# Heavy-lift quadcopter with landing skids

**Who needs it**
- An integrator that fits out one quarry operator. It hangs its own scanner under the aircraft and surveys rock faces and conveyors that people can't reach safely.

**Flight**
- Payload 5 kg.
- Hover 20 minutes empty, and 10 minutes with 5 kg aboard and 100 W drawn by the payload, with 20% of the charge left.
- Full thrust at least twice the loaded weight.
- At most 11 kg with batteries, without payload.
- The pilot can stop all rotors by radio. Loss of signal must end in a landing.

**Payload interface**
- Box 80 x 220 x 250 mm high, hung on 10 mm spacers from four M4 screws at 60 x 190 mm.
- Supply at battery voltage, XT60 connector.

**Size and handling**
- At most 2.2 m across the turning propellers.
- For transport, with propellers fitted, it stands in a vehicle bay 900 x 900 x 600 mm.
- One person readies it and changes batteries without tools or loose parts.
- A damaged arm can be changed on site with hand tools.

**Ground and weather**
- Landing at 3 g with payload; stands on a 15 degree slope.
- 0 to 40 °C, strong sun and dew. No flying in rain.

**Volume and cost**
- 20 aircraft a year.
- Works cost €7,000 each. Tooling €4,000 for the whole project.

**Maker**
- A small-series aircraft and equipment builder with machining, sheet-metal, routing, welding, printing and assembly. Regular suppliers do castings, mouldings, extrusions, composites, springs, surface treatment and electronics.

The designer's answer:

## Sixteen kilograms in the air

At the mass limit the aircraft weighs 11 + 5 = 16 kg. I budget 8.6 kg empty. Four 28 inch propellers sweep 1.59 m², so hovering at 8.6 kg ideally takes about 390 W. With just under half of the battery power reaching the air, that is 800 W. Hover power grows with mass to the power 1.5, so 16 kg takes 2,030 W.

Two 22.2 V, 10 Ah packs in series hold 444 Wh, of which 355 Wh may be used. At the limit, with 100 W for the payload, 355 / 2,130 gives 10.0 minutes.

Each rotor is rated at 88 N, so full thrust is 352 N, or 36 kg. Three cases size the structure:
- 88 N up at each rotor, 600 mm from the centre
- 3 g landing: 16 x 9.81 x 3 / 4 = 118 N a leg
- the arm's own weight when it stands on the ground

## A 1.9 m machine in a 0.9 m bay

| Choice | Taken | Alternative | Why it loses |
|---|---|---|---|
| Propeller | 28 inch | 22 inch | 16 kg hovers for 7.9 minutes |
| | | 34 inch, same tip gap | sweeps about 2,280 mm |
| Packing | arms fold down | arms fold sideways by 90 degrees at the same radius | about 910 mm square at best, with propellers fitted |
| | | arms unplug | loose parts, and power plugs to mate each time |
| Hub | two plates, 50 mm apart | one 5 mm plate | 74.7 N·m on 254 x 5²/6 mm³ is 71 MPa |
| Plate material | phenolic | carbon plate | dearer, conducts beside a live board, and its strength isn't needed in flight |

Rotors on a 1,200 mm diagonal stand 849 mm apart, which leaves 138 mm between tips. The swept diagonal is 1,911 mm.

The fold sits 313 mm from the centre. With the blades turned across the arms, the folded aircraft measures about 793 mm square along its diagonals, and the pod tips hang 99.5 mm above the ground. A fold 100 mm further in would put them on the floor.

## A joint that thrust closes

The pivot lies 27.5 mm under the tube's axis, so lift presses the upper faces of the joint together. Full thrust gives 88 x 0.295 = 26 N·m about the pin. The faces bear at least 42.5 mm above it, so with the lift itself thrust adds at most about 620 N across the pin.

The latch therefore only has to hold up the arm's weight: about 0.8 kg at 0.28 m, or 42 N at a catch 53 mm above the pivot, and three times that in a 3 g landing. A sprung hook with a 25 degree ramp catches a hardened pin. A knurled M6 wheel then drives the ramp home and blocks the lever. The wheel stays in the lever, so nothing comes loose. Two disc springs brake the pivot with an estimated 1.5 N·m, so a released arm sinks instead of dropping.

Both tubes of an arm are the same bought carbon piece, 33 x 30 x 220 mm. At the hub clamp the moment is 88 x 0.446 = 39 N·m on 1,118 mm³, or 35 MPa.

## Taking the arms into the hub

Each root clamp grips its tube in two rings, 63 mm apart, joined by a web. It makes a box beam of two 2.5 mm plates. Across the middle, two arms bend the hub with 2 x 88 x 0.424 = 74.7 N·m. Over 52.5 mm that is 1,420 N in each plate, about 4 MPa beside the hatch. The cost aim decides here: at that stress, phenolic does the work in flight.

## One stream of air for motor and controller

Drive is direct. Torque follows thrust: 3 N·m at 88 N, so 1.3 N·m hovering at 16 kg, against 1.7 rated. Each diagonal pair turns one way and the other pair the opposite way, so the torques cancel.

I buy wound stators and magnet rings and make the housings. A complete motor would save work, but here the bell's ribs draw air through the pod, past the controller and across the winding. Two 6900 bearings carry the rotor; 88 N is small against their static rating of about 1.3 kN. A wave washer preloads them, and each motor is shimmed by hand.

## Standing and carrying

The skids are 570 mm apart and about 500 mm long. Even with the centre of gravity at the roof, the aircraft would tip only at atan(248/540), about 25 degrees.

Legs are 18 x 16 mm carbon tube, splayed 20 degrees. With no help from tray or brace, 118 N at 148 mm gives 17.5 N·m at the socket, or 81 MPa. The socket hands that moment to the lower plate, 2.5 mm of phenolic. A strip as wide as the socket, 38 mm, would see about 440 MPa, several times what phenolic bears. At 6 mm it would see 77 MPa, so the plate must be thickened to that round the sockets, which isn't in the model yet. One brace ties the tail pair of legs; the space between the two pairs stays free for the payload.

The tray hangs 307 mm above the ground, so box and spacers leave 47 mm. It is 5 mm phenolic with an aluminium angle under each long edge. Hook-and-loop tape, a strap and a rubber stop hold each pack.

## Leads and control

A board under the hub joins the packs, feeds four branches through fuses, drawn at 40 A, and the payload through 10 A. Full thrust takes 800 x (35.9 / 8.6)^1.5, about 6,800 W, or 38 A a branch, and 6,800 / 4 / 36 = 47 A when the packs sag to 36 V. A fuse that blows there drops the aircraft, and 40 A is 7 A short. They must become 60 A, which isn't in the model yet and is also the most that the branch plugs are rated for. At 47 A the branch leads warm by almost 3 K a second, so full thrust is for seconds only. Each pack plug then carries 189 A against 120 A rated, so plugs and sockets rated for at least that current must replace the EC5 pairs. Before release the current at full thrust on low packs must be measured, and the heat of leads and plugs with it. There is no main fuse, because it would stop all four rotors at once.

Supply and CAN leads run through each arm in one 8 mm sleeve, coiled with 60 mm of slack; folding takes 36. A clip in the hub and potting at the controller take the pull, so no plug does.

The flight computer's shelf weighs about 80 g on four dampers totalling 1 N/mm. That tunes it to 18 Hz, below the rotors' 30 to 120.

## Making twenty a year

€4,000 of tooling rules out dies and injection moulds.

| Pieces | Material | Process | What it asks of the shape |
|---|---|---|---|
| Hub plates, shelf, tray | phenolic laminate | routed | flat, rounded corners |
| Canopy | ASA | vacuum-formed, trimmed | 3 degree draft, one simple mould |
| Canopy brackets, pod covers | 5052 | laser-cut, brackets bent | one 1.52 mm gauge |
| Root clamps, hinge halves, pods, leg sockets, tray clamps | 6061 | milled | corner radii for ordinary cutters |
| Motor base; bell | 6061; 7075 | turned, milled | bearing seats from one end |
| Propeller adapter and plate | 7075 | turned, drilled | round |
| Shaft, hinge pin; latch lever | 420 stainless | turned; milled; hardened | a relief at the pin's thread |
| Flux ring; lock wheel | S235; brass | turned | round |
| Tees, brace collars and ends | PA12 | powder-printed | nut pockets and slits cost nothing |
| Tray rails | 6063 angle | sawn, drilled | stock section |
| Motor spacers; latch spring | 6061; 304 stainless | turned; coiled | plain shapes |
| Lead seals, thermal pads; skid sleeves | silicone; foam | cut | plain outlines |
| Distribution board | FR4 | etched, populated and varnished by a supplier | all sockets on one face |

Carbon tubes, propellers, controllers, electronics, packs and fasteners are bought.

## Build and service

Motors, pods and whole arms are built on the bench, with the loom drawn through each piece. The arms are laid on the lower plate, the board is hung and the upper plate closes the hub. Legs, tray, brace and skids follow, then avionics, canopy, propellers and packs. Arm, leg and skid tubes are pinched, not glued. Changing a whole arm means taking off the canopy and upper plate.

## Check against the brief

| Target | Verdict |
|---|---|
| 5 kg payload, box and screws | met; 47 mm left under the box |
| 100 W supply | met; 10 A fuse, two outlets |
| Hover 20 / 10 minutes | to be tested; about 27 / 13 estimated, but 23 / 11 if it weighs 9.6 kg empty |
| Thrust twice the weight | 2.6 at 13.6 kg by rating, 2.5 at 14.6; to be tested with the larger fuses and pack plugs |
| 11 kg | 8.6 kg estimated; to be weighed, as the parts' volumes and bought weights add up to about 9.6 |
| 2.2 m sweep | met, 1,911 mm |
| 900 x 900 x 600 bay | met, about 793 x 793 x 540 |
| No tools or loose parts | met for folding and packs |
| Arm change with hand tools | met, with the hub opened |
| 3 g landing | to be tested; 81 MPa in the legs, lower plate to be thickened at the sockets first |
| 15 degree slope | met, about 25 |
| 0 to 40 °C, sun, dew | to be tested |
| Radio stop, landing on signal loss | provided for; to be tested |
| €7,000, €4,000 tooling | not costed; served by phenolic plates, printed joints and no dies |

Trade-offs I accept, except the last, which stays open:
- The board hangs in the open, so it is varnished against dew, with the sockets masked.
- Each leg has a screw hole on its outer face at the tray clamp. Bending reaches about 60 MPa there before the hole's edge raises it; the drop test must watch it.
- Motor bearings are set in retaining compound and come out only with heat.
- Four rotors leave no reserve if one fails, and the aircraft falls. The manual it ships with must demand that people be kept off the ground under the flight, and as far around it as a falling aircraft can travel. Whether the quarry can clear that ground must be asked of the integrator before release; if it can't, the aircraft needs more rotors, so that it can land with one stopped.

design.py (build123d, millimetres) builds the pieces and their assembly, and ends with product, the parts list, where each made piece names the folder of its shop programs. Its other words: bodies: what moves as one, the first standing still; joins: how the copies of a body hold; joints: a tree, each at 0 in the pose drawn; stops: copies that meet at the end of a range; springs: their two ends; cables: drawn only; order: each copy with the way it comes from, and how far; show: about six seconds of the product at work; carries: the load of its use; yearly: how many are made in a year; spec: the ratings, loads, sizes and flows of such a product; drives: what moves each axis; tools: tool points with their payload; balances: it walks, flies, swims or balances; tolerances: datums, sizes and fits that matter, by piece. Part 1 of 3:

FILE: design.py
"""Heavy-lift quadcopter with four folding arms, direct-drive rotors, a battery tray and landing skids."""

import functools
import math

from build123d import *


# ---- Layout
ROTOR_R = 600  # centre to each rotor axis
FOLD_R = 313  # centre to the faces of each folding joint
ARM_Z = 476
ARM_TURNS = (45, 135, 225, 315)
BLADE_TURNS = (137, 60, 98, 58)
M3_CLEAR, M4_CLEAR = 3.4, 4.5
BREAK, LEAD_IN = 0.3, 0.5  # chamfers

# ---- Hub
PLATE_T = 2.5
HUB_GAP = 50
LOWER_Z = ARM_Z - HUB_GAP / 2 - PLATE_T
UPPER_Z = ARM_Z + HUB_GAP / 2
UPPER_TOP = UPPER_Z + PLATE_T
LOWER_REACH = (143, 134, 165)  # to the ends, the sides and the corners
UPPER_REACH = (136, 127, 158)
PLATE_CORNER = 6
HATCH = (70, 104, 10)  # opening in the upper plate: length, width, corner radius
CLAMP_RADII, CLAMP_T, CLAMP_WEB = (87, 150), 8, 2  # the two rings of a root clamp, and the web that joins them
CLAMP_BACK, CLAMP_FRONT, CLAMP_REACH, CLAMP_EAR = 19, 17.5, 27.5, 7  # from the tube's axis
CLAMP_PINCH, CLAMP_BOLT, CLAMP_THREAD = 24, 12, 8
DOWEL_D, DOWEL_HOLE, ROOT_DOWEL_L = 3, 2.98, 10
GROMMET, POWER_GROMMET, GROMMET_LIP = (14, 10, 17), (25, 19, 30), 2  # hole, bore, outside: a signal plug passes one, an XT60 the other
POWER_AT, AVIONICS_GROMMET, RADIO_GROMMET = (112, 24), (20, 88), (36, -96)
CLIP_R, CLIP_W, CLIP_T, CLIP_BEND, CLIP_SCREW, CLIP_END = 54, 10, 1.2, 1, 12, 17  # P-clip on each arm's loom, under the hatch
SPACER_D = 6

# ---- Canopy, from its rim
CANOPY_Z = 453
CANOPY_REACH = (145, 136, 167)  # to the ends, the sides and the corners
CANOPY_WALL = 1.5
CANOPY_DRAFT, CANOPY_PITCH, CANOPY_EDGE = 3, 26, 7
EAVE, SHOULDER, ROOF = 56, 69, 87
BONNET = (25, 7.5)  # where the roof starts to fall to the nose, and its slope
FLANK = (136, 17)  # the facets beside the bonnet: reach at the shoulder, slope
TAIL_STEP = (108, 58, 14)  # reach at the shoulder, slope of the riser, slope of the ledge
TAIL_PITCH = 34  # of the facets over the rear arms
GROOVE_R, GROOVE_DEPTH = 8, 2
ARCH_R, ARCH_Z = 29, 15
CANOPY_SCREW_Z, CANOPY_SCREW_OFF = 21, 27
SHEET_T = 1.52
BRACKET_W, BRACKET_FOOT, BRACKET_DROP, BRACKET_BEND = 30, 20, 37, 2
STANDOFF_IN, STANDOFF_PITCH = 18, 20  # in from the canopy's rim, and apart
CLINCH_HOLE = 4.2  # for an M3 self-clinching nut
CUSHION = (7, 3.1, 1)  # rubber washer under each canopy screw

# ---- Avionics
DAMPER_D, DAMPER_H, DAMPER_WALL, DAMPER_AT = 13, 10, 0.5, (44, 24)  # 1 N/mm in all under 80 g: 18 Hz, below the rotors' 30 to 120
DAMPER_NECK, DAMPER_BORE, DAMPER_LIP = 7, 4, (9, 1.5)
SHELF = (102, 62, PLATE_T)
SHELF_Z = UPPER_TOP + DAMPER_H
COMPUTER, PORTS_X = (78, 44, 15), (-27, -9, 9, 27)
GNSS_D, GNSS_H, GNSS_AT = 44, 13, (0, -85)  # its compass lies between the arms, away from the motor leads
RECEIVER, RECEIVER_X, PORT_Z = (26, 42, 10), 88, 5
AERIAL, AERIAL_AT = (2.5, 32), (106, 28, 400)  # the receiver's two antennas hang under the hub
WHIP, WHIP_FOOT, WHIP_NECK, WHIP_BARB, WHIP_AT = (2.5, 86), (11, 12), 7, (8.2, 2), (-9, 110)  # quarter wave at 868 MHz

# ---- Telemetry radio, under the hub
RADIO, RADIO_AT = (62, 30, 13), (-11, -96)
RADIO_USB, RADIO_CARD, RADIO_SUNK = (-16.5, 7, 8, 3), (5.5, 3.5, 7, 1.5), 5  # openings in its side: x, z, length, width
RADIO_PORT_Y, RADIO_COAX_Y = 3, -7

# ---- Distribution board, which hangs parts down under the hub
BOARD, BOARD_CORNER = (92, 130, 2), 3
BOARD_DROP = 15
BOARD_Z = LOWER_Z - BOARD_DROP
BOARD_HOLE, BOARD_HOLE_AT = 3.2, (39, 30)
XT60 = (18, 15.6, 8.2)  # Amass XT60 board socket: length, width, height
XT60_PITCH, XT60_PIN, XT60_Y, XT60_PLUG_L, XT60_NOSE = 7.2, 2.7, 54, 12, 7
PAYLOAD_XS = (-7, 17)  # two more XT60 on the near edge
EC5 = (10.2, 20.4, 30)  # EC5 board socket
EC5_PITCH, EC5_PIN, EC5_PLUG_L, EC5_NOSE = 10.2, 5, 39, 10
EC5_AT = ((-4, 48), (7, 48))
GH_PLUG, GH_DEPTH = (9, 4, 8), 4  # JST GH signal plug, and how far it goes in
PACK_LEAD, BRANCH_LEAD, PHASE_LEAD, SIGNAL_LEAD, BALANCE_LEAD, COAX = 5.5, 3.4, 2.6, 2.5, 3.5, 1.4
PAIR_PITCH = 3.5  # of a branch's two leads
LOOM = 8  # these two and the CAN pair in a braided sleeve
LOOM_Z = BOARD_DROP + CLIP_T + LOOM / 2 - HUB_GAP / 2  # from the arm's axis; its clip stands on a spacer like the board's

# ---- Arm tubes and the eight-sided sleeves that grip them
TUBE_D, TUBE_BORE, TUBE_L = 33, 30, 220
TUBE_HOLE, TUBE_HOLE_AT = 3.1, 10  # underneath at each end, in line: they set the rotor upright
SOCKET_D = 33.05
END_GROMMET_BORE, END_GROMMET_L, END_GROMMET_GRIP = 20, 5, 0.6  # in the inner end of each arm
SLEEVE, SLEEVE_FLAT, SLEEVE_EAR, EAR_Z = 18.5, 8.2, 23.5, 6.5  # half sizes: across flats, top flat, over the ears, height of the ears
EAR_L, COVE_R = 8, 5
PINCH_Y, PINCH_IN, PINCH_SEAT, SPOT_D = 20, 4.2, 6, 6
SLIT_W, SLIT_L = 1, 22

# ---- Folding joint, from the middle of its faces
INNER_L, INNER_FLANGE, INNER_HALF_W = 57, 16, 20.5
OUTER_L, OUTER_FLANGE, OUTER_FLOOR = 48, 11, 8
PASSAGE_D, PASSAGE_EDGE = 25, 1
PIVOT = (-8, -27.5)
PIVOT_D, JOURNAL_D, PIVOT_PLAY = 5, 10, 0.04  # the pin's shank, and its head, which slides in one cheek
STOP_Z, RELIEF = 15, 0.4  # the faces bear only above this height, far from the pivot
CHEEK_R, CHEEK_GAP = 8, 29
LUG_R, LUG_W, LUG_SLOT, LUG_BRIDGE, HEEL, KNEE = 8.5, 26.6, 10.2, 2.5, 2.5, (3, 11)
FOLD_SWING = 90
POST_TOP, POST_R, LATCH_SLOT, CATCH_SLOT = 30.5, 4, 10.4, 11.2  # the forks that carry latch and catch
LATCH_PIVOT, CATCH = (5.5, 25.5), (-11.5, 25.5)
LATCH_W, LATCH_TOP, LATCH_NOSE, LATCH_TAIL, LATCH_BACK = 10, 37.5, -20, 29.5, 29.5
LATCH_BOSS, LATCH_BORE, LATCH_SWING, LATCH_INSIDE = 4, 3.1, 16, 1.3
HOOK_RAMP, HOOK_DRAW, HOOK_SPARE = 25, 1.9, 1.1  # the ramp that draws the joint tight: slope, length below the pin, room above it for wear
HOOK_DEPTH, HOOK_PLAY, HOOK_TIP = 3, 0.15, 1.5  # below the ramp the hook is undercut, so the arm's weight keeps it in
TOE_X, TOE_L, TOE_GAP = 0.5, 2, 0.3  # the lever rests on its toe while the arm is folded
LATCH_PIN_L = 16
LOCK_X, LOCK_D, LOCK_FOOT, LOCK_CONE = 24, 13, 4, 1.5  # the knurled wheel under the lever's tail
LOCK_THREAD, LOCK_PITCH, LOCK_STUD, LOCK_RELIEF, LOCK_TRAVEL = 6, 1, 11, (4.4, 1.5), 5.6
SPRING_X, SPRING_D, SPRING_WIRE, SPRING_FREE = 12.8, 5.5, 0.8, 18.5
SPRING_SEAT_D, SPRING_FOOT, SPRING_HEAD = 6.2, 17.5, 32
PIN_PROUD, PIN_SLOT, PIN_THREAD, PIN_RELIEF = 1, (1.6, 1.5), (4, 7.2), (3, 1.1)
WASHER, FRICTION_WASHER, PIVOT_WASHER = (10, 5.3, 1), (15, 5.3, 1.2), (9, 4.3, 0.8)  # outside, bore, thickness
DISC, DISC_CONE = (10, 5.2, 0.5), 0.06  # two nested disc springs, 0.19 down: their 650 N brake the fold with 1.5 N m

# ---- Motor pod, from the rotor axis at the tube's height
POD_R, POD_NOSE = 39, 15  # radius of the round end, and how far out its centre lies
POD_NECK, POD_COLLAR, POD_END, POD_HALF_W = -52, -83, -98, 20.5
POD_TOP, DECK_T, POD_WALL, POD_RIM = 11.5, 2.5, 2.2, 1.1
POD_CHAMFER = 8
FLUTES, FLUTE_DEPTH = (-55, -83), 1.5
POD_FLOOR = FOLD_R + OUTER_FLOOR + TUBE_L - ROTOR_R  # where the tube ends
POD_PASSAGE, PASSAGE_Z, BAY_END, BAY_CORNER = 22, -2.5, -49, 3.5
BUSH_D, BUSH_BORE, BUSH_FLANGE = 21.9, 19, (24, 1)  # snap bush in the passage
BUSH_BARB, BUSH_SLIT, BUSH_FLOAT = (22.7, 1.6), (3, 9), 0.3
COVER_SCREWS = ((29, 31), (29, -31), (-20, 25), (-20, -25))
BOSS_D, BOSS_THREAD, COVER_PLAY = 7, 8, 0.3
PILOT_PLAY, PILOT_BORE = 0.05, 19
LEAD_SLOT, SEAL_GRIP = (7.5, 31.5, 15, 5.5), 0.7  # way of the phase leads: x, y, length, width
DECK_VENT_D, DECK_VENT_PCD = 10, 38.5  # under the windows of the motor's base
COVER_VENT, COVER_VENT_X, COVER_VENT_YS = (25, 3), 8.5, (23.5, 28.5)  # air in, water out
ESC, ESC_X, ESC_SCREW_PITCH, PAD_T = (86, 38, 17), 2, 68, 0.5
BOOT = (10, 4)  # the loom is potted into the controller, behind this boot
BULLET_D, BULLET_L, BULLET_SLEEVE = 3.5, 7, (0.8, 4)  # plugs of the phase leads
BULLET_LEAF = 0.5  # wall of a plug's four sprung leaves, and the slits between them
PHASE_PITCH, PHASE_OVER, PHASE_Z = 5, 4.5, -13  # the phase leads cross over the controller to sockets in its far side

# ---- Motor, from its mounting face
MOTOR_D, MOTOR_H, BELL_RIM, BELL_EDGE = 87, 26, 3.5, 1
BASE_D, BASE_T, MOTOR_PCD = 76, 3, 35
BEARING = (10, 22, 6)  # 6900
BEARING_SEAT, BEARING_SEAT_BAND = 21.99, 0.01  # 22 M7; retaining compound for 175 C keeps the outer rings fast in a hot motor
PILOT_D = BEARING_SEAT - PILOT_PLAY
BEARING_RACES = (13.8, 14.4)
BEARING_ZS = (2, 12.5)
BEARING_TUBE_D, BEARING_LIP_D, BEARING_TUBE_H = 26, 19, 19.8
STATOR_D, STATOR_BORE, STATOR_Z, STATOR_H = 79, 54, 8, 8
SEAT_WALL, SEAT_SHOULDER, SPOKE_W, SPOKE_H, GLUE = 1.5, 1, 9, 8, 0.04
SLOTS, YOKE, TOOTH_W, SHOE, SHOE_W = 36, 3, 2.4, 1.2, 5.2
COIL_W, COIL_HEAD = 5.1, 2.5
POLES, AIR_GAP, MAGNET_T, MAGNET_W, MAGNET_H = 42, 0.5, 2, 5, 9
MAGNET_OD = STATOR_D + 2 * (AIR_GAP + MAGNET_T)
MAGNET_Z = STATOR_Z + (STATOR_H - MAGNET_H) / 2
RING_Z, RING_SPIGOT, RING_LINE, RING_LINE_ZS = 4, 83, (0.8, 0.3), (6.7, 18.5)  # the lines round the ring: width and depth, heights
BELL_Z, BELL_HUB_D, BELL_SKIN, BELL_BOSS_D, VANES, VANE_W, BELL_POCKET_D = 20.3, 13.6, 1.5, 29, 6, 3, 79
OUTLET_W, OUTLET_D, OUTLET_R, OUTLET_ARC = 2.5, 20, 47.5, 30  # air slots under the bell's rim: the cutter, and the arc that it runs on
INNER_SPACER = (13, 10.1, 0.4)  # outside, bore, and how much shorter than the outer one: the preload passes through the balls
SPACER_COLLAR = (18.5, 1.5)  # centres it in the outer one until the shaft arrives
WAVE_H, SHIM_T = 0.8, 0.6  # each motor is shimmed until its wave washer pushes with 23 to 30 N; the thick ring lies on the circlip
CIRCLIP, CIRCLIP_T = (9.6, 1.1), 1  # DIN 471 groove and ring for a 10 mm shaft; the ring bears on the groove's lower flank
BELL_HUB_Z = BEARING_ZS[1] + BEARING[2] + WAVE_H
SHAFT_END, SHAFT_HEAD, SHAFT_PRESS, SHAFT_BORE = -0.6, (13, 3), 0.04, 5
SHAFT_D = BEARING[0] - 0.01  # the inner rings slide on it, so the wave washer preloads both bearings

# ---- Propeller: four M3 on a 20 mm circle round a 6 mm spigot
ADAPTER_D, ADAPTER_H, ADAPTER_SINK, PROP_PCD, SPIGOT_D, SPIGOT_H = 28, 12, 7, 20, 6, 10
SPIGOT_PLAY, SPIGOT_LEAD = 0.05, 1
PROP_HUB_D, PROP_HUB_T = 32, 5
CAP_D, CAP_T = 26, 2
BLADE = (  # radius, chord, thickness, blade angle, rise
    (9, 26, 4.4, 0, 0), (19, 27, 4.4, 1, 0), (36, 32, 5, 12, 1), (60, 46, 5.6, 20, 3), (90, 57, 5.6, 18, 3), (120, 61, 5.2, 16, 3),
    (170, 58, 4.4, 12, 3), (220, 50, 3.6, 10, 3.5), (270, 40, 2.8, 8, 4), (315, 29, 2, 7, 4.5), (342, 19, 1.5, 6, 5), (355.5, 8, 1, 6, 5),
)

# ---- Landing gear
SPLAY, TRACK, LEG_X = 20, 570, 65
LEG_D, LEG_BORE, LEG_L, LEG_FOOT = 18, 16, 440, 17.5
SKID_L, FOAM_D, FOAM_BORE, FOAM_L = 496, 26, 17.4, 148
SKID_Z = FOAM_D / 2
SKID_PLUG, SKID_PLUG_SKIN, SKID_PLUG_RIBS = (2, 12), 1.2, 4  # head and stem
LEG_TOP = (LOWER_Z - SKID_Z) / math.cos(math.radians(SPLAY))  # along the leg, skid to hub
LEG_SEAT_D = 18.05
BOSS_R, BOSS_L, WEDGE, WEDGE_HALF_W, WEDGE_Y = 11.5, 29.5, 8, 12, (-14.5, 16)
WING_HALF_W, WING_T, WING_Y = 19, 4.5, (-7.5, 16)
WING_HOLES = tuple((x, y) for x in (-15.3, 15.3) for y in (-3, 12))
LEG_EAR = (11, 17.8, 14)  # width, reach, and where it starts along the leg
LEG_PINCH, LEG_PINCH_AT = 14.3, (18.3, 25.5)
SAW_D, SAW_BITE, SAW_STOP = 40, 7, 22  # the slit's run-out
SMALL_COVE, NOTCH_AT = 3.3, 11.7
TEE_D, TEE_L, TEE_H, TEE_NECK_D, PRINT_SEAT_D, PRINT_SLIT = 23, 32, 42, 22.4, 18.1, 1.2
TEE_EAR, TEE_EAR_X, TEE_BOLT_Z, TEE_BOLT_SEAT, BOLT_SUNK = (8, 9), 13, 13.4, 5.5, 1
NUT_AF, NUT_H, NUT_POCKET = 5.5, 2.4, 5.7
COLLAR_D, COLLAR_L, COLLAR_EAR_W, COLLAR_FORK = 22, 35, 13, 6.3
COLLAR_PINCH, COLLAR_EYE, EYE_R = (14.5, 12.5), (17.5, -4), 5
COLLARS_AT = (92, 138)  # along the near and the far leg
BRACE_D, BRACE_BORE, BRACE_TONGUE, BRACE_NECK, BRACE_PLUG = 14, 12, 6, (13, 16), 20

# ---- Tray and packs
RING_AT, RING_R, RING_H, RING_EAR, RING_PINCH = 318, 12, 9, (17.6, 10), 14.3  # tray clamp
RING_ARM, PAD_DROP, PAD_FROM, PAD_SCREW = (14, 27), 4.4, 13.5, 20
RING_SEAT = 11.6  # of the screw that enters the leg
RING_Y = TRACK / 2 - RING_AT * math.sin(math.radians(SPLAY))
TRAY_Z = SKID_Z + RING_AT * math.cos(math.radians(SPLAY)) - PAD_DROP
TRAY = (173, 324)
TRAY_T = 5  # it takes a landing with packs and payload
TRAY_TOP = TRAY_Z + TRAY_T
TRAY_WINDOW = (90, 36, 112)  # length, width, and how far from the middle
RAIL, RAIL_WALL, RAIL_L, RAIL_X, RAIL_HOLE = 19.05, 1.6, 290, 88.5, (78, 132)
PAYLOAD_AT = (30, 95)  # four M4 for the payload, clear of the packs
GRIP, GRIP_T = (50, 140), 2  # hook and loop between tray and pack
PACK, PACK_X, PACK_EDGE, PACK_OVAL = (70, 156, 53), 49, 5, (54, 32, 1.5)
PACK_Z = TRAY_TOP + GRIP_T
STRAP_W, STRAP_T, STRAP_Y, STRAP_SLOT = 20, 1.2, -56, (4, 24)
STOP_D, STOP_H, STOP_THREAD = 15, 15, 7  # rubber buffer at the end of each pack that is far from its strap
BALANCE_PLUG, BALANCE_AT = (8, 17, 9), (-22, -128, 315)

LOW = (Align.CENTER, Align.CENTER, Align.MIN)
HIGH = (Align.CENTER, Align.CENTER, Align.MAX)
SIDE = Plane(origin=(0, 0, 0), x_dir=(1, 0, 0), z_dir=(0, -1, 0))  # x and z, seen from -y
LEAN = Plane.XY.rotated((-SPLAY, 0, 0))  # square to a near leg


def sin(degrees):
    return math.sin(math.radians(degrees))


def cos(degrees):
    return math.cos(math.radians(degrees))


def tan(degrees):
    return math.tan(math.radians(degrees))


def polar(radius, turn, across=0):
    return (radius * cos(turn) - across * sin(turn), radius * sin(turn) + across * cos(turn))


def corners(x, y):
    return [(x, y), (-x, y), (-x, -y), (x, -y)]


def circle_of(pcd, start=0):
    return [polar(pcd / 2, start + 90 * k) for k in range(4)]


def mirrored(half):
    """An outline from its right half, given top to bottom."""
    return [(-a, b) for a, b in half] + half[::-1]


def near(vertices, *points):
    """Those of a sketch's vertices that lie at the given points."""
    return [v for v in vertices if any(math.dist((v.X, v.Y), p) < 0.01 for p in points)]


def tangent(point, centre, radius, side):
    """Where a line from the point touches the circle; side 1 is to the left, seen from the centre."""
    turn = math.atan2(point[1] - centre[1], point[0] - centre[0]) + side * math.acos(radius / math.dist(point, centre))
    return (centre[0] + radius * math.cos(turn), centre[1] + radius * math.sin(turn))


def leaning(across, along):
    """y and z of a point given across and along a near leg."""
    return (across * cos(SPLAY) + along * sin(SPLAY), along * cos(SPLAY) - across * sin(SPLAY))


# ---- Hole patterns that several pieces share
# Both side screws lie toward the nose, so the canopy goes on one way only
WALLS = [(0, CANOPY_REACH[0], 0), (90, CANOPY_REACH[1], -CANOPY_SCREW_OFF), (180, CANOPY_REACH[0], 0), (270, CANOPY_REACH[1], CANOPY_SCREW_OFF)]
ROOT_BOLTS = [polar(r, turn, side * CLAMP_BOLT) for turn in ARM_TURNS for r in CLAMP_RADII for side in (-1, 1)]
ROOT_KEYS = [polar(r, turn, CLAMP_PINCH) for turn in ARM_TURNS for r in CLAMP_RADII]  # a key reaches the pinch screws through these
CLIP_POSTS = [polar(CLIP_R, turn, CLIP_SCREW * (-1) ** k) for k, turn in enumerate(ARM_TURNS)]
STANDOFFS = [polar(reach - STANDOFF_IN, turn, off + side * STANDOFF_PITCH / 2) for turn, reach, off in WALLS for side in (-1, 1)]
LEG_SPOTS = [(-LEG_X, 0), (LEG_X, 0), (LEG_X, 180), (-LEG_X, 180)]  # near left, near right, far right, far left
SOCKET_Y = TRACK / 2 - LEG_TOP * sin(SPLAY)
SOCKET_SCREWS = [(x + dx * cos(turn), (dy - SOCKET_Y) * cos(turn)) for x, turn in LEG_SPOTS for dx, dy in WING_HOLES]
LOWER_HOLES = [*ROOT_BOLTS, *ROOT_KEYS, *CLIP_POSTS, *STANDOFFS, *SOCKET_SCREWS, *corners(*BOARD_HOLE_AT)]
GROMMETS = [AVIONICS_GROMMET, RADIO_GROMMET]
TRAY_SCREWS = corners(LEG_X, RING_Y - PAD_SCREW)
STOPS = [(side * PACK_X, side * (PACK[1] / 2 + PACK_OVAL[2] + STOP_D / 2)) for side in (-1, 1)]
ESC_SCREWS = [(ESC_X + side * ESC_SCREW_PITCH / 2, 0) for side in (-1, 1)]
XT60_PIN_X, PAYLOAD_PIN_Y = (size / 2 - XT60[0] + XT60_PIN for size in BOARD[:2])
BOARD_PINS = [(x, y + side * XT60_PITCH / 2, XT60_PIN) for x, y in corners(XT60_PIN_X, XT60_Y) for side in (-1, 1)]
BOARD_PINS += [(x, -y + side * EC5_PITCH / 2, EC5_PIN) for x, y in EC5_AT for side in (-1, 1)]
BOARD_PINS += [(x + side * XT60_PITCH / 2, PAYLOAD_PIN_Y, XT60_PIN) for x in PAYLOAD_XS for side in (-1, 1)]
PIN_PLAY, PLUG_GRIP = 0.2, 0.04  # board holes over their pins, plugs over their sockets
ESC_Z = SHEET_T + PAD_T - SLEEVE
PHASE_PORTS = [Plane((LEAD_SLOT[0] - ESC_X + k * PHASE_PITCH, -ESC[1] / 2, PHASE_Z - ESC_Z), z_dir=(0, -1, 0)) for k in (-1, 0, 1)]


# ======== Hub
def octagon(ends, sides, diagonal):
    span = diagonal * math.sqrt(2)
    return mirrored([(span - sides, sides), (ends, span - ends), (ends, ends - span), (span - sides, -sides)])


def make_lower_plate():
    with BuildPart() as plate:
        with BuildSketch() as outline:
            Polygon(*octagon(*LOWER_REACH), align=None)
            fillet(outline.vertices(), PLATE_CORNER)
        extrude(amount=PLATE_T)
        with Locations(*LOWER_HOLES):
            Hole(M3_CLEAR / 2)
        with Locations(*GROMMETS):
            Hole(GROMMET[0] / 2)
        with Locations(*corners(*POWER_AT)):
            Hole(POWER_GROMMET[0] / 2)
        with Locations(WHIP_AT):
            Hole(WHIP_NECK / 2)
    return plate.part


def make_upper_plate():
    with BuildPart() as plate:
        with BuildSketch() as outline:
            Polygon(*octagon(*UPPER_REACH), align=None)
            fillet(outline.vertices(), PLATE_CORNER)
            RectangleRounded(*HATCH, mode=Mode.SUBTRACT)
        extrude(amount=PLATE_T)
        with Locations(*ROOT_BOLTS, *STANDOFFS):
            Hole(M3_CLEAR / 2)
        with Locations(*corners(*DAMPER_AT)):
            Hole(DAMPER_NECK / 2)
    return plate.part


CLAMP_SPAN = CLAMP_RADII[1] - CLAMP_RADII[0]


def make_root_clamp():  # from the middle of its inner ring; the web makes a box beam of the two plates
    with BuildPart() as clamp:
        with BuildSketch(Plane.YZ.offset(-CLAMP_T / 2)):
            with Locations((-CLAMP_BACK, 0)):
                Rectangle(CLAMP_BACK + CLAMP_FRONT, HUB_GAP, align=(Align.MIN, Align.CENTER))
            Rectangle(CLAMP_REACH, 2 * CLAMP_EAR, align=(Align.MIN, Align.CENTER))
            Rectangle(CLAMP_REACH, SLIT_W, align=(Align.MIN, Align.CENTER), mode=Mode.SUBTRACT)
        extrude(amount=CLAMP_SPAN + CLAMP_T)
        with Locations(Plane.YZ.offset(CLAMP_SPAN + CLAMP_T / 2)):
            CounterSinkHole(SOCKET_D / 2, SOCKET_D / 2 + LEAD_IN, counter_sink_angle=90)
        with Locations((CLAMP_SPAN / 2, CLAMP_WEB - CLAMP_BACK)):
            Box(CLAMP_SPAN - CLAMP_T, HUB_GAP, HUB_GAP, align=(Align.CENTER, Align.MIN, Align.CENTER), mode=Mode.SUBTRACT)
        with Locations((0, CLAMP_PINCH), (CLAMP_SPAN, CLAMP_PINCH)):
            Cylinder(M3_CLEAR / 2, CLAMP_EAR, align=HIGH, mode=Mode.SUBTRACT)
            Cylinder(3 / 2, CLAMP_EAR, align=LOW, mode=Mode.SUBTRACT)  # M3
        with Locations(*[(CLAMP_SPAN / 2, 0, side * (HUB_GAP - CLAMP_THREAD) / 2) for side in (-1, 1)]):
            with GridLocations(CLAMP_SPAN, 2 * CLAMP_BOLT, 2, 2):
                Cylinder(3 / 2, CLAMP_THREAD, mode=Mode.SUBTRACT)  # M3
        Cylinder(DOWEL_HOLE / 2, HUB_GAP, align=HIGH, mode=Mode.SUBTRACT)
    return clamp.part


def facet(turn, reach, z, slope, across=0):
    """A plane of the canopy that falls toward turn, and passes height z at that reach."""
    return Plane((*polar(reach, turn, across), z), z_dir=(*polar(sin(slope), turn), cos(slope)))


@functools.cache
def canopy_body(inset, skirt=0):
    """The solid under the canopy's skin, or inset from it, carried on below the rim by skirt."""
    ends, sides, diagonal = CANOPY_REACH
    walls = [(0, ends), (180, ends), (90, sides), (270, sides), *((turn, diagonal) for turn in ARM_TURNS)]
    planes = [facet(turn, reach, 0, 90 - CANOPY_DRAFT) for turn, reach in walls]
    planes += [facet(turn, reach - EAVE * tan(CANOPY_DRAFT), EAVE, TAIL_PITCH if 90 < turn < 270 else CANOPY_PITCH) for turn, reach in walls[2:]]
    planes += [facet(0, 0, ROOF, 0), facet(0, BONNET[0], ROOF, BONNET[1])]
    planes += [facet(turn, FLANK[0], SHOULDER, FLANK[1]) for turn in (45, -45)]
    with BuildPart() as body:
        with Locations((0, 0, -skirt)):
            Box(3 * ends, 3 * ends, 2 * ROOF, align=LOW)
        for plane in planes:
            split(bisect_by=plane.offset(-inset), keep=Keep.BOTTOM)
        with BuildPart(mode=Mode.SUBTRACT):  # the step at the tail
            Box(2 * ends, 3 * ends, 2 * ROOF, align=(Align.MAX, Align.CENTER, Align.MIN))
            for slope in TAIL_STEP[1:]:
                split(bisect_by=facet(180, TAIL_STEP[0], SHOULDER, slope).offset(-inset), keep=Keep.TOP)
        fillet([e for e in body.edges() if e.bounding_box().max.Z > 1], CANOPY_EDGE - inset)
        for turn in (90, 270):  # the groove down each side
            wall = facet(turn, sides, 0, 90 - CANOPY_DRAFT).offset(GROOVE_R - GROOVE_DEPTH)
            with Locations(Plane(wall.origin, x_dir=(1, 0, 0), z_dir=(*polar(-sin(CANOPY_DRAFT), turn), cos(CANOPY_DRAFT)))):
                Cylinder(GROOVE_R + inset, 2 * ROOF, mode=Mode.SUBTRACT)
    return body.part


def canopy_screw_planes():
    return [facet(turn, reach - CANOPY_SCREW_Z * tan(CANOPY_DRAFT), CANOPY_SCREW_Z, 90 - CANOPY_DRAFT, off) for turn, reach, off in WALLS]


def make_canopy():
    with BuildPart() as canopy:
        add(canopy_body(0))
        add(canopy_body(CANOPY_WALL, 1), mode=Mode.SUBTRACT)
        for turn in ARM_TURNS:  # an arch over each arm
            with BuildSketch(Plane.YZ.rotated((0, 0, turn)).offset(CANOPY_REACH[2] + 1)):
                with Locations((0, ARCH_Z)):
                    Circle(ARCH_R)
                    Rectangle(2 * ARCH_R, 2 * ARCH_Z, align=(Align.CENTER, Align.MAX))
            extrude(amount=-2 * CANOPY_EDGE, mode=Mode.SUBTRACT)
        with Locations(*canopy_screw_planes()):
            Hole(M3_CLEAR / 2, 2 * CANOPY_WALL)
    return canopy.part


BRACKET_NUT = Plane((STANDOFF_IN - CANOPY_SCREW_Z * tan(CANOPY_DRAFT), 0, CANOPY_Z + CANOPY_SCREW_Z - UPPER_TOP), x_dir=(0, 1, 0), z_dir=(cos(CANOPY_DRAFT), 0, sin(CANOPY_DRAFT))).offset(-CANOPY_WALL)


def bracket_face(z):
    """How far out the bracket's leg lies at that height above its foot."""
    return BRACKET_NUT.origin.X - (z - BRACKET_NUT.origin.Z) * tan(CANOPY_DRAFT)


def make_canopy_bracket():  # about the two standoffs that hold its foot
    heel, inner = bracket_face(SHEET_T) - BRACKET_FOOT, SHEET_T / cos(CANOPY_DRAFT)
    outside, inside = (bracket_face(SHEET_T), SHEET_T), (bracket_face(0) - inner, 0)
    toe = (bracket_face(-BRACKET_DROP), -BRACKET_DROP)
    with BuildPart() as bracket:
        with BuildSketch(SIDE) as section:
            Polygon((heel, SHEET_T), (heel, 0), inside, (toe[0] - SHEET_T * cos(CANOPY_DRAFT), toe[1] - SHEET_T * sin(CANOPY_DRAFT)), toe, outside, align=None)
            fillet(near(section.vertices(), inside), BRACKET_BEND)
            fillet(near(section.vertices(), outside), BRACKET_BEND + SHEET_T)
        extrude(amount=BRACKET_W / 2, both=True)
        with Locations((0, -STANDOFF_PITCH / 2), (0, STANDOFF_PITCH / 2)):
            Hole(M3_CLEAR / 2)
        with Locations(BRACKET_NUT):
            Hole(CLINCH_HOLE / 2, 2 * SHEET_T)
    return bracket.part


def make_shelf():
    with BuildPart() as shelf:
        with BuildSketch():
            RectangleRounded(SHELF[0], SHELF[1], PLATE_CORNER)
        extrude(amount=SHELF[2])
        with Locations(*corners(*DAMPER_AT)):
            Hole(DAMPER_NECK / 2)
    return shelf.part


def make_distribution_board():
    with BuildPart() as board:
        with BuildSketch():
            RectangleRounded(BOARD[0], BOARD[1], BOARD_CORNER)
        extrude(amount=BOARD[2])
        with Locations(*corners(*BOARD_HOLE_AT)):
            Hole(BOARD_HOLE / 2)
        for x, y, pin in BOARD_PINS:
            with Locations((x, y)):
                Hole((pin + PIN_PLAY) / 2)
    return board.part


# ======== Folding joint
SLEEVE_HALF = [(SLEEVE_FLAT, SLEEVE), (SLEEVE_EAR, EAR_Z), (SLEEVE_EAR, -EAR_Z), (SLEEVE_FLAT, -SLEEVE)]


def on_facet(y, side=1):
    """The point at y on the sleeve's upper or lower slope."""
    return (y, side * (SLEEVE - (y - SLEEVE_FLAT) * (SLEEVE - EAR_Z) / (SLEEVE_EAR - SLEEVE_FLAT)))


def pinch_spots(mouth, inward):
    return [(mouth + inward * PINCH_IN, side * PINCH_Y) for side in (-1, 1)]


def cross_spot(mouth, floor):
    """Where the cross screw enters a socket from below."""
    return (floor - math.copysign(TUBE_HOLE_AT, floor - mouth), 0, -SLEEVE)


def cut_socket(mouth, floor):
    """Bore, lead-in, slit, pinch screws and cross screw of a tube socket along x, in the part being built."""
    inward = math.copysign(1, floor - mouth)
    with Locations(Plane((mouth, 0, 0), z_dir=(-inward, 0, 0))):
        Cylinder(SOCKET_D / 2, abs(floor - mouth), align=HIGH, mode=Mode.SUBTRACT)
        Cone(SOCKET_D / 2, SOCKET_D / 2 + LEAD_IN, LEAD_IN, align=HIGH, mode=Mode.SUBTRACT)
    with Locations((mouth + inward * SLIT_L / 2, 0)):
        Box(SLIT_L, 3 * SLEEVE_EAR, SLIT_W, mode=Mode.SUBTRACT)
    with Locations(*pinch_spots(mouth, inward)):
        Cylinder(3 / 2, SLEEVE, align=HIGH, mode=Mode.SUBTRACT)  # M3
        Cylinder(M3_CLEAR / 2, SLEEVE, align=LOW, mode=Mode.SUBTRACT)
        with Locations((0, 0, PINCH_SEAT)):
            Cylinder(SPOT_D / 2, SLEEVE, align=LOW, mode=Mode.SUBTRACT)
    with Locations(cross_spot(mouth, floor)):
        Cylinder(3 / 2, SLEEVE, align=LOW, mode=Mode.SUBTRACT)  # M3


def make_hinge_inner():
    flange = [(SLEEVE_FLAT, POST_TOP), (SLEEVE_FLAT, SLEEVE), on_facet(INNER_HALF_W), (INNER_HALF_W, PIVOT[1] - CHEEK_R - 1)]
    with BuildPart() as hinge:
        with BuildSketch(Plane.YZ) as section:
            Polygon(*mirrored(flange), align=None)
            fillet(near(section.vertices(), (SLEEVE_FLAT, SLEEVE), (-SLEEVE_FLAT, SLEEVE)), COVE_R)
        extrude(amount=-INNER_FLANGE)
        with BuildSketch(SIDE) as side:  # the post above, the cheeks below
            with Locations(PIVOT):
                Rectangle(INNER_FLANGE, POST_TOP - PIVOT[1], align=(Align.CENTER, Align.MIN))
                fillet(side.vertices().group_by(Axis.Y)[-1], POST_R)
                Circle(CHEEK_R)
        extrude(amount=SLEEVE_EAR, both=True, mode=Mode.INTERSECT)
        with BuildSketch(Plane.YZ.offset(-INNER_FLANGE)):
            Polygon(*mirrored(SLEEVE_HALF), align=None)
        extrude(amount=INNER_FLANGE - INNER_L)
        with BuildSketch():  # the flats between ears and flange
            for way in (-1, 1):
                with Locations(((EAR_L - INNER_L - INNER_FLANGE) / 2, way * (SLEEVE + 2 * COVE_R))):
                    RectangleRounded(INNER_L - EAR_L - INNER_FLANGE, 4 * COVE_R, COVE_R)
                with Locations((-INNER_FLANGE, way * (INNER_HALF_W + COVE_R))):
                    Rectangle(2 * COVE_R, 2 * COVE_R)
        extrude(amount=SLEEVE, both=True, mode=Mode.SUBTRACT)
        with Locations((0, 0, SLEEVE)):
            Box(2 * INNER_FLANGE, CATCH_SLOT, POST_TOP, align=LOW, mode=Mode.SUBTRACT)
        with Locations((0, 0, -SLEEVE)):
            Box(2 * INNER_FLANGE, CHEEK_GAP, POST_TOP, align=HIGH, mode=Mode.SUBTRACT)
        with Locations((0, 0, STOP_Z)):
            Box(2 * RELIEF, 2 * SLEEVE_EAR, INNER_L, align=HIGH, mode=Mode.SUBTRACT)
        cut_socket(-INNER_L, -INNER_FLANGE)
        with Locations(Plane.YZ.offset(-RELIEF)):
            CounterSinkHole(PASSAGE_D / 2, PASSAGE_D / 2 + PASSAGE_EDGE, INNER_L / 2, 90)
        with Locations(SIDE * Pos(*PIVOT)):
            Hole(PIVOT_D / 2)
            Cylinder(JOURNAL_D / 2, INNER_HALF_W, align=LOW, mode=Mode.SUBTRACT)
        with Locations(SIDE * Pos(*CATCH)):
            Hole(DOWEL_HOLE / 2)
    return hinge.part


def make_hinge_outer():
    pivot_x, pivot_z = PIVOT
    root = on_facet(LUG_W / 2, -1)
    flange = [(SLEEVE_FLAT, POST_TOP), (SLEEVE_FLAT, SLEEVE), on_facet(SLEEVE), on_facet(SLEEVE, -1), root, (LUG_W / 2, pivot_z - LUG_R - 1)]
    lug_top, knee = pivot_z + LUG_R, (OUTER_FLANGE, pivot_z - LUG_R + KNEE[0])
    heel = [(pivot_x + pivot_z + SLEEVE, pivot_z - LUG_R + rise) for rise in (HEEL, 0)]  # this flat meets the inner half when the arm hangs down
    with BuildPart() as hinge:
        with BuildSketch(Plane.YZ) as section:
            Polygon(*mirrored(flange), align=None)
            fillet(near(section.vertices(), *mirrored([(SLEEVE_FLAT, SLEEVE), root])), COVE_R)
        extrude(amount=OUTER_FLANGE)
        with Locations((0, 0, lug_top)):
            Box(2 * LUG_R + 2, LUG_W, 2 * LUG_R + 1, align=(Align.MAX, Align.CENTER, Align.MAX))
        with BuildSketch(SIDE) as side:  # the post above, the lug below
            Polygon((0, POST_TOP), (0, lug_top), (pivot_x, lug_top), tangent(heel[0], PIVOT, LUG_R, -1), *heel, (pivot_x, pivot_z - LUG_R),
                    tangent(knee, PIVOT, LUG_R, -1), knee, (OUTER_FLANGE, POST_TOP), align=None)
            fillet(side.vertices().group_by(Axis.Y)[-1], POST_R)
            fillet(near(side.vertices(), knee), KNEE[1])
            with Locations(PIVOT):
                Circle(LUG_R)
        extrude(amount=SLEEVE_EAR, both=True, mode=Mode.INTERSECT)
        with BuildSketch(Plane.YZ.offset(OUTER_FLANGE)):
            Polygon(*mirrored(SLEEVE_HALF), align=None)
        extrude(amount=OUTER_L - OUTER_FLANGE)
        with BuildSketch():  # the flats behind the ears
            with Locations((0, -SLEEVE - 2 * COVE_R), (0, SLEEVE + 2 * COVE_R)):
                RectangleRounded(2 * (OUTER_L - EAR_L), 4 * COVE_R, COVE_R)
        extrude(amount=SLEEVE, both=True, mode=Mode.SUBTRACT)
        with Locations((0, 0, SLEEVE)):
            Box(2 * OUTER_FLANGE, LATCH_SLOT, POST_TOP, align=LOW, mode=Mode.SUBTRACT)
        with BuildSketch(Plane.YZ):
            with Locations((0, lug_top - LUG_BRIDGE - POST_TOP / 2)):
                SlotOverall(POST_TOP, LUG_SLOT, rotation=90)
        extrude(amount=OUTER_L / 2, both=True, mode=Mode.SUBTRACT)
        cut_socket(OUTER_L, OUTER_FLOOR)
        with Locations(Plane.YZ.reverse()):
            CounterSinkHole(PASSAGE_D / 2, PASSAGE_D / 2 + PASSAGE_EDGE, OUTER_L / 2, 90)
        with Locations(SIDE * Pos(*PIVOT)):
            Hole(PIVOT_D / 2)
        with Locations(SIDE * Pos(*LATCH_PIVOT)):
            Hole(DOWEL_HOLE / 2)
        with Locations((SPRING_X, 0, SPRING_FOOT)):
            Cylinder(SPRING_SEAT_D / 2, SLEEVE - SPRING_FOOT, align=LOW, mode=Mode.SUBTRACT)
    return hinge.part


def make_latch_lever():
    (pivot_x, pivot_z), (catch_x, catch_z) = LATCH_PIVOT, CATCH
    on_ramp = lambda along: tuple(Vector(CATCH) + Vector(polar(along, 90 - HOOK_RAMP, DOWEL_D / 2)))[:2]
    roof = catch_z + DOWEL_D / 2 + HOOK_SPARE
    reach = pivot_x - catch_x + DOWEL_D / 2 + HOOK_PLAY  # the tip swings past the pin
    tip = (pivot_x - math.sqrt(reach**2 - HOOK_DEPTH**2), catch_z - HOOK_DEPTH)
    toe = [(x, SLEEVE + TOE_GAP) for x in (TOE_X, TOE_X + TOE_L)]
    inside = [on_ramp(-HOOK_DRAW), on_ramp((roof - on_ramp(0)[1]) / cos(HOOK_RAMP)), (TOE_X, roof), (pivot_x + LATCH_BOSS, LATCH_BACK)]
    with BuildPart() as lever:
        with BuildSketch(SIDE) as side:
            Polygon((LATCH_NOSE, LATCH_TOP), (LATCH_NOSE, LATCH_BACK), (tip[0] - HOOK_TIP, tip[1]), tip, *inside[:3], *toe, tangent(toe[1], LATCH_PIVOT, LATCH_BOSS, 1),
                    (pivot_x + LATCH_BOSS, pivot_z), inside[3], (LATCH_TAIL, LATCH_BACK), (LATCH_TAIL, LATCH_TOP), align=None)
            fillet(near(side.vertices(), *inside), LATCH_INSIDE)
            fillet(side.vertices().group_by(Axis.Y)[-1], 1.5)
            with Locations(LATCH_PIVOT):
                Circle(LATCH_BOSS)
                Circle(LATCH_BORE / 2, mode=Mode.SUBTRACT)
        extrude(amount=LATCH_W / 2, both=True)
        with Locations((SPRING_X, 0, SPRING_HEAD)):
            Cylinder(SPRING_SEAT_D / 2, SPRING_HEAD - pivot_z, align=HIGH, mode=Mode.SUBTRACT)
        with Locations((LOCK_X, 0)):
            Hole(LOCK_THREAD / 2, LATCH_TOP + 1)  # M6
    return lever.part


LOCK_H = LATCH_BACK - SLEEVE - LOCK_TRAVEL


def make_lock_wheel():  # screwed down on the sleeve, it drives the hook's ramp home and blocks the lever
    with BuildPart() as wheel:
        Cone(LOCK_FOOT / 2, LOCK_D / 2, LOCK_CONE, align=LOW)
        with Locations((0, 0, LOCK_CONE)):
            Cylinder(LOCK_D / 2, LOCK_H - LOCK_CONE, align=LOW)  # knurled
        chamfer(wheel.edges().sort_by(Axis.Z)[-1], BREAK)
        with Locations((0, 0, LOCK_H)):
            Cylinder(LOCK_RELIEF[0] / 2, LOCK_RELIEF[1], align=LOW)
        with Locations((0, 0, LOCK_H + LOCK_STUD)):
            Cylinder(LOCK_THREAD / 2, LOCK_STUD - LOCK_RELIEF[1], align=HIGH)  # M6
        chamfer(wheel.edges().sort_by(Axis.Z)[-1], LEAD_IN)
    return wheel.part


def make_latch_spring():
    with BuildPart() as spring:
        Cylinder(SPRING_D / 2, SPRING_HEAD - SPRING_FOOT, align=LOW)
        Hole(SPRING_D / 2 - SPRING_WIRE)
    return spring.part


PIN_SHOULDER = -LUG_W / 2 - WASHER[2]  # across the joint, as are the next two
DISC_TOP = INNER_HALF_W + 2 * DISC[2] + DISC_CONE
SHANK_END = INNER_HALF_W + 1.6 * DISC[2]  # it guides both disc springs, and stays short of the nut's washer
HEAD_L, SHANK_L = INNER_HALF_W + PIN_PROUD + PIN_SHOULDER, SHANK_END - PIN_SHOULDER
PIN_L = SHANK_L + PIN_THREAD[1]


def make_hinge_pin():  # from its shoulder, which presses washer, lug and friction washer against the far cheek
    with BuildPart() as pin:
        Cylinder((JOURNAL_D - PIVOT_PLAY) / 2, HEAD_L, align=HIGH)
        chamfer(pin.edges().filter_by(GeomType.CIRCLE), BREAK)
        Cylinder((PIVOT_D - PIVOT_PLAY) / 2, SHANK_L, align=LOW)
        Cylinder(PIN_RELIEF[0] / 2, SHANK_L + PIN_RELIEF[1], align=LOW)
        with Locations((0, 0, PIN_L)):
            Cylinder(PIN_THREAD[0] / 2, PIN_THREAD[1] - PIN_RELIEF[1], align=HIGH)  # M4
        chamfer(pin.edges().sort_by(Axis.Z)[-1], LEAD_IN)
        with Locations((0, 0, -HEAD_L)):
            Box(JOURNAL_D, *PIN_SLOT, align=LOW, mode=Mode.SUBTRACT)
    return pin.part


# ======== Motor pod
def teardrop(inset, end=POD_NECK):
    """The pod's plan, inset from its outside and closed at x = end."""
    touch = tangent((POD_NECK, POD_HALF_W), (POD_NOSE, 0), POD_R, -1)
    out = ((touch[0] - POD_NOSE) / POD_R, touch[1] / POD_R)
    x, y = touch[0] - inset * out[0], touch[1] - inset * out[1]
    neck = y + (x - end) * out[0] / out[1]
    with BuildSketch(mode=Mode.PRIVATE) as plan:
        with BuildLine():
            Polyline((x, y), (end, neck), (end, -neck), (x, -y))
            ThreePointArc((x, -y), (POD_NOSE + POD_R - inset, 0), (x, y))
        make_face()
        if inset:
            fillet(plan.vertices().group_by(Axis.X)[0], BAY_CORNER + POD_WALL - inset)
    return plan.sketch


def bay_outline():
    """The controller's bay, round the bosses for the cover's screws."""
    with BuildSketch(mode=Mode.PRIVATE) as bay:
        add(teardrop(POD_WALL, BAY_END))
        with Locations(*COVER_SCREWS):
            Circle(BOSS_D / 2, mode=Mode.SUBTRACT)
        wall = teardrop(POD_WALL, BAY_END).wire()
        fillet([v for v in bay.vertices() if wall.distance_to(v) < 0.01 and any(math.dist((v.X, v.Y), p) < BOSS_D for p in COVER_SCREWS)], BAY_CORNER)
    return bay.sketch


RAMP_FOOT = POD_NECK + SLEEVE - POD_TOP


def make_pod():
    with BuildPart() as pod:
        with BuildSketch(Plane.XY.offset(-SLEEVE)):
            add(teardrop(0))
            with Locations((POD_COLLAR, 0)):
                Rectangle(POD_NECK - POD_COLLAR, 2 * POD_HALF_W, align=(Align.MIN, Align.CENTER))
        extrude(amount=2 * SLEEVE)
        chamfer([e for e in pod.edges().group_by(Axis.Z)[-1] if e.center().X > POD_COLLAR + 1], POD_CHAMFER)
        with BuildSketch(SIDE):  # the deck, and the ramp down to it
            Polygon((POD_NECK, SLEEVE), (RAMP_FOOT, POD_TOP), (POD_NOSE + POD_R, POD_TOP), (POD_NOSE + POD_R, SLEEVE), align=None)
        extrude(amount=POD_R, both=True, mode=Mode.SUBTRACT)
        with BuildSketch(Plane.YZ.offset(POD_NECK)):  # the bevels under the socket
            with Locations((-POD_HALF_W, -SLEEVE), (POD_HALF_W, -SLEEVE)):
                RegularPolygon(POD_CHAMFER, 4)
        extrude(amount=POD_COLLAR - POD_NECK, mode=Mode.SUBTRACT)
        with BuildSketch(Plane.YZ.offset(POD_COLLAR)):
            Polygon(*mirrored(SLEEVE_HALF), align=None)
        extrude(amount=POD_END - POD_COLLAR)
        with Locations(*[(x, side * (POD_HALF_W + COVE_R - FLUTE_DEPTH)) for x in FLUTES for side in (-1, 1)]):
            Cylinder(COVE_R, 2 * SLEEVE, mode=Mode.SUBTRACT)
        with Locations((0, 0, POD_TOP)):  # centres the motor, and carries its lower bearing
            Cylinder(PILOT_D / 2, BEARING_ZS[0], align=LOW)
        chamfer(pod.edges().filter_by(GeomType.CIRCLE).filter_by(lambda e: abs(e.radius - PILOT_D / 2) < 0.01).sort_by(Axis.Z)[-1], BREAK)
        with BuildSketch(Plane.XY.offset(-SLEEVE)):
            add(bay_outline())
        extrude(amount=SLEEVE + POD_TOP - DECK_T, mode=Mode.SUBTRACT)
        with BuildSketch(Plane.XY.offset(-SLEEVE)):
            add(teardrop(POD_RIM, BAY_END - POD_WALL + POD_RIM))
        extrude(amount=SHEET_T, mode=Mode.SUBTRACT)
        with BuildSketch(Plane.XY.offset(POD_TOP - DECK_T)):
            Circle(PILOT_BORE / 2)
            with Locations(*circle_of(MOTOR_PCD, 45)):
                Circle(M4_CLEAR / 2)
            with Locations(*circle_of(DECK_VENT_PCD)):
                Circle(DECK_VENT_D / 2)
            with Locations(LEAD_SLOT[:2]):
                SlotOverall(*LEAD_SLOT[2:])
        extrude(amount=SLEEVE, mode=Mode.SUBTRACT)
        with Locations(*[(x, y, SHEET_T - SLEEVE) for x, y in COVER_SCREWS]):
            Cylinder(3 / 2, BOSS_THREAD, align=LOW, mode=Mode.SUBTRACT)  # M3
        cut_socket(POD_END, POD_FLOOR)
        with Locations(Plane.YZ.offset(POD_FLOOR) * Pos(0, PASSAGE_Z)):
            Cylinder(POD_PASSAGE / 2, BAY_END - POD_FLOOR, align=LOW, mode=Mode.SUBTRACT)
    return pod.part


def make_pod_cover():
    inset = POD_RIM + COVER_PLAY
    with BuildPart() as cover:
        extrude(teardrop(inset, BAY_END - POD_WALL + inset), SHEET_T, dir=(0, 0, 1))
        with Locations(*COVER_SCREWS, *ESC_SCREWS):
            Hole(M3_CLEAR / 2)
        with BuildSketch():
            with Locations(*[(COVER_VENT_X, side * y) for y in COVER_VENT_YS for side in (-1, 1)]):
                SlotOverall(*COVER_VENT)
        extrude(amount=SHEET_T, mode=Mode.SUBTRACT)
    return cover.part


def make_thermal_pad():
    with BuildPart() as pad:
        with BuildSketch():
            RectangleRounded(ESC[0] - 2, ESC[1] - 2, 3)
        extrude(amount=PAD_T)
        with GridLocations(ESC_SCREW_PITCH, 0, 2, 1):
            Hole(M4_CLEAR / 2)
    return pad.part


# ======== Motor
SEAT_D = STATOR_BORE - GLUE
BASE_WELL_D = STATOR_BORE - 2 * SEAT_WALL
BEARING_TOP = BEARING_ZS[1] + BEARING[2]

def make_motor_base():
    with BuildPart() as base:
        Cylinder(BASE_D / 2, BASE_T, align=LOW)
        Cylinder(STATOR_BORE / 2 + SEAT_SHOULDER, STATOR_Z, align=LOW)
        Cylinder(SEAT_D / 2, STATOR_Z + STATOR_H, align=LOW)
        chamfer(base.edges().filter_by(GeomType.CIRCLE).sort_by(Axis.Z)[-1], LEAD_IN)
        with Locations((0, 0, SPOKE_H)):
            Cylinder(BASE_WELL_D / 2, STATOR_H, align=LOW, mode=Mode.SUBTRACT)
        Cylinder(BEARING_TUBE_D / 2, BEARING_TUBE_H, align=LOW)
        with BuildSketch() as windows:
            Circle(BASE_WELL_D / 2)
            Circle(BEARING_TUBE_D / 2, mode=Mode.SUBTRACT)
            for turn in (45, -45):
                Rectangle(BASE_D, SPOKE_W, rotation=turn, mode=Mode.SUBTRACT)
            fillet(windows.vertices(), BAY_CORNER)
            with Locations(LEAD_SLOT[:2]):
                SlotOverall(*LEAD_SLOT[2:])
        extrude(amount=SPOKE_H, mode=Mode.SUBTRACT)
        with Locations(Plane.XY.reverse()):
            CounterSinkHole(BEARING_SEAT / 2, BEARING_SEAT / 2 + BREAK, BEARING_TOP, 90)
        Hole(BEARING_LIP_D / 2)
        with Locations(*circle_of(MOTOR_PCD, 45)):
            Hole(4 / 2)  # M4
    return base.part


BEARING_GAP = BEARING_ZS[1] - BEARING_ZS[0] - BEARING[2]


def make_bearing_spacer():
    with BuildPart() as spacer:
        Cylinder(PILOT_D / 2, BEARING_GAP, align=LOW)
        chamfer(spacer.edges().filter_by(GeomType.CIRCLE), BREAK)
        Hole(PILOT_BORE / 2)
    return spacer.part


def make_shaft_spacer():
    outside, bore, shorter = INNER_SPACER
    height = BEARING_GAP - shorter
    with BuildPart() as spacer:
        Cylinder(outside / 2, height, align=LOW)
        with Locations((0, 0, height / 2)):
            Cylinder(SPACER_COLLAR[0] / 2, SPACER_COLLAR[1])
        Hole(bore / 2)
        chamfer(spacer.edges().filter_by(GeomType.CIRCLE).group_by(SortBy.RADIUS)[0], LEAD_IN)
    return spacer.part


def make_lead_seal():  # holds the phase leads off the edges of their slot, and shuts it
    with BuildPart() as seal:
        with BuildSketch():
            SlotOverall(*(size + SEAL_GRIP for size in LEAD_SLOT[2:]))
            with GridLocations(PHASE_PITCH, 0, 3, 1):
                Circle(PHASE_LEAD / 2, mode=Mode.SUBTRACT)
        extrude(amount=BASE_T)
    return seal.part


def make_bell():
    rim_z = MOTOR_H - BELL_RIM
    with BuildPart() as bell:
        with Locations((0, 0, rim_z)):
            Cylinder(MOTOR_D / 2, BELL_RIM, align=LOW)
        chamfer(bell.edges().sort_by(Axis.Z)[-1], BELL_EDGE)
        chamfer(bell.edges().sort_by(Axis.Z)[0], BREAK)
        with Locations((0, 0, BELL_Z)):
            Cylinder((RING_SPIGOT - GLUE) / 2, rim_z - BELL_Z, align=LOW)
        chamfer(bell.edges().sort_by(Axis.Z)[0], BREAK)
        with Locations((0, 0, BELL_HUB_Z)):
            Cylinder(BELL_HUB_D / 2, BELL_Z - BELL_HUB_Z, align=LOW)
        with BuildSketch(Plane.XY.offset(BELL_Z)) as pockets:  # the ribs between them draw air up through the base and the winding
            Circle(BELL_POCKET_D / 2)
            Circle(BELL_BOSS_D / 2, mode=Mode.SUBTRACT)
            for k in range(VANES // 2):
                Rectangle(MOTOR_D, VANE_W, rotation=k * 360 / VANES, mode=Mode.SUBTRACT)
            fillet(pockets.vertices(), BAY_CORNER)
        extrude(amount=MOTOR_H - BELL_SKIN - BELL_Z, mode=Mode.SUBTRACT)
        with BuildSketch(Plane.XY.offset(MOTOR_H - BELL_SKIN)):  # and throw it out through these slots
            for k in range(VANES):
                SlotArc(Edge.make_circle(OUTLET_R, start_angle=-OUTLET_ARC / 2, end_angle=OUTLET_ARC / 2), OUTLET_D, rotation=(k + 0.5) * 360 / VANES)
        extrude(amount=-OUTLET_W, mode=Mode.SUBTRACT)
        with Locations((0, 0, MOTOR_H)):
            CounterSinkHole(BEARING[0] / 2, BEARING[0] / 2 + LEAD_IN, counter_sink_angle=90)
        with Locations(*circle_of(PROP_PCD, 45)):
            Hole(3 / 2)  # M3
    return bell.part


def make_flux_ring():
    line_w, line_depth = RING_LINE
    with BuildPart() as ring:
        with Locations((0, 0, RING_Z)):
            Cylinder(MOTOR_D / 2, MOTOR_H - BELL_RIM - RING_Z, align=LOW)
        chamfer(ring.edges().filter_by(GeomType.CIRCLE), BREAK)
        Hole(RING_SPIGOT / 2)
        Cylinder((MAGNET_OD + GLUE) / 2, MAGNET_Z + MAGNET_H, align=LOW, mode=Mode.SUBTRACT)
        with Locations((0, 0, RING_Z)):
            Cone((MAGNET_OD + GLUE) / 2 + BREAK, (MAGNET_OD + GLUE) / 2, BREAK, align=LOW, mode=Mode.SUBTRACT)
        with BuildSketch(*[Plane.XY.offset(z) for z in RING_LINE_ZS]):
            Circle(MOTOR_D)
            Circle(MOTOR_D / 2 - line_depth, mode=Mode.SUBTRACT)
        extrude(amount=line_w, mode=Mode.SUBTRACT)
    return ring.part


CIRCLIP_Z = BEARING_ZS[0] - SHIM_T - CIRCLIP_T


def make_shaft():
    with BuildPart() as shaft:
        with Locations((0, 0, SHAFT_END)):
            Cylinder(SHAFT_D / 2, MOTOR_H - SHAFT_END, align=LOW)
        with Locations((0, 0, MOTOR_H)):
            Cylinder(SHAFT_HEAD[0] / 2, SHAFT_HEAD[1], align=LOW)
            Cylinder((BEARING[0] + SHAFT_PRESS) / 2, MOTOR_H - BELL_HUB_Z, align=HIGH)
        ends = shaft.edges().filter_by(GeomType.CIRCLE).sort_by(Axis.Z)
        chamfer([ends[0], ends[-1]], BREAK)
        with BuildSketch(Plane.XY.offset(CIRCLIP_Z)):
            Circle(BEARING[0])
            Circle(CIRCLIP[0] / 2, mode=Mode.SUBTRACT)
        extrude(amount=CIRCLIP[1], mode=Mode.SUBTRACT)
        Hole(SHAFT_BORE / 2)
    return shaft.part


ADAPTER_RECESS = (SHAFT_HEAD[0] + SPIGOT_PLAY, SHAFT_HEAD[1] + 0.3)


def make_prop_adapter():
    with BuildPart() as adapter:
        Cylinder(ADAPTER_D / 2, ADAPTER_H, align=LOW)
        chamfer(adapter.edges().filter_by(GeomType.CIRCLE), BREAK)
        Cylinder((SPIGOT_D - SPIGOT_PLAY) / 2, ADAPTER_H + SPIGOT_H, align=LOW)
        chamfer(adapter.edges().sort_by(Axis.Z)[-1], SPIGOT_LEAD)
        Cylinder(ADAPTER_RECESS[0] / 2, ADAPTER_RECESS[1], align=LOW, mode=Mode.SUBTRACT)  # sits over the shaft's head
        chamfer(adapter.edges().group_by(Axis.Z)[0].sort_by(SortBy.RADIUS)[0], BREAK)
        with Locations(*[(x, y, ADAPTER_H) for x, y in circle_of(PROP_PCD, 45)]):
            CounterBoreHole(M3_CLEAR / 2, SPOT_D / 2, ADAPTER_SINK)
        with Locations(*circle_of(PROP_PCD)):
            Hole(3 / 2)  # M3
    return adapter.part


def make_prop_plate():
    with BuildPart() as plate:
        Cylinder(CAP_D / 2, CAP_T, align=LOW)
        chamfer(plate.edges().sort_by(Axis.Z)[-1], LEAD_IN)
        Hole(SPIGOT_D / 2)
        with Locations(*circle_of(PROP_PCD)):
            Hole(M3_CLEAR / 2)
    return plate.part


# ======== Landing gear and tray
LEG_SEAT_L = LEG_FOOT + LEG_L - LEG_TOP + BOSS_L
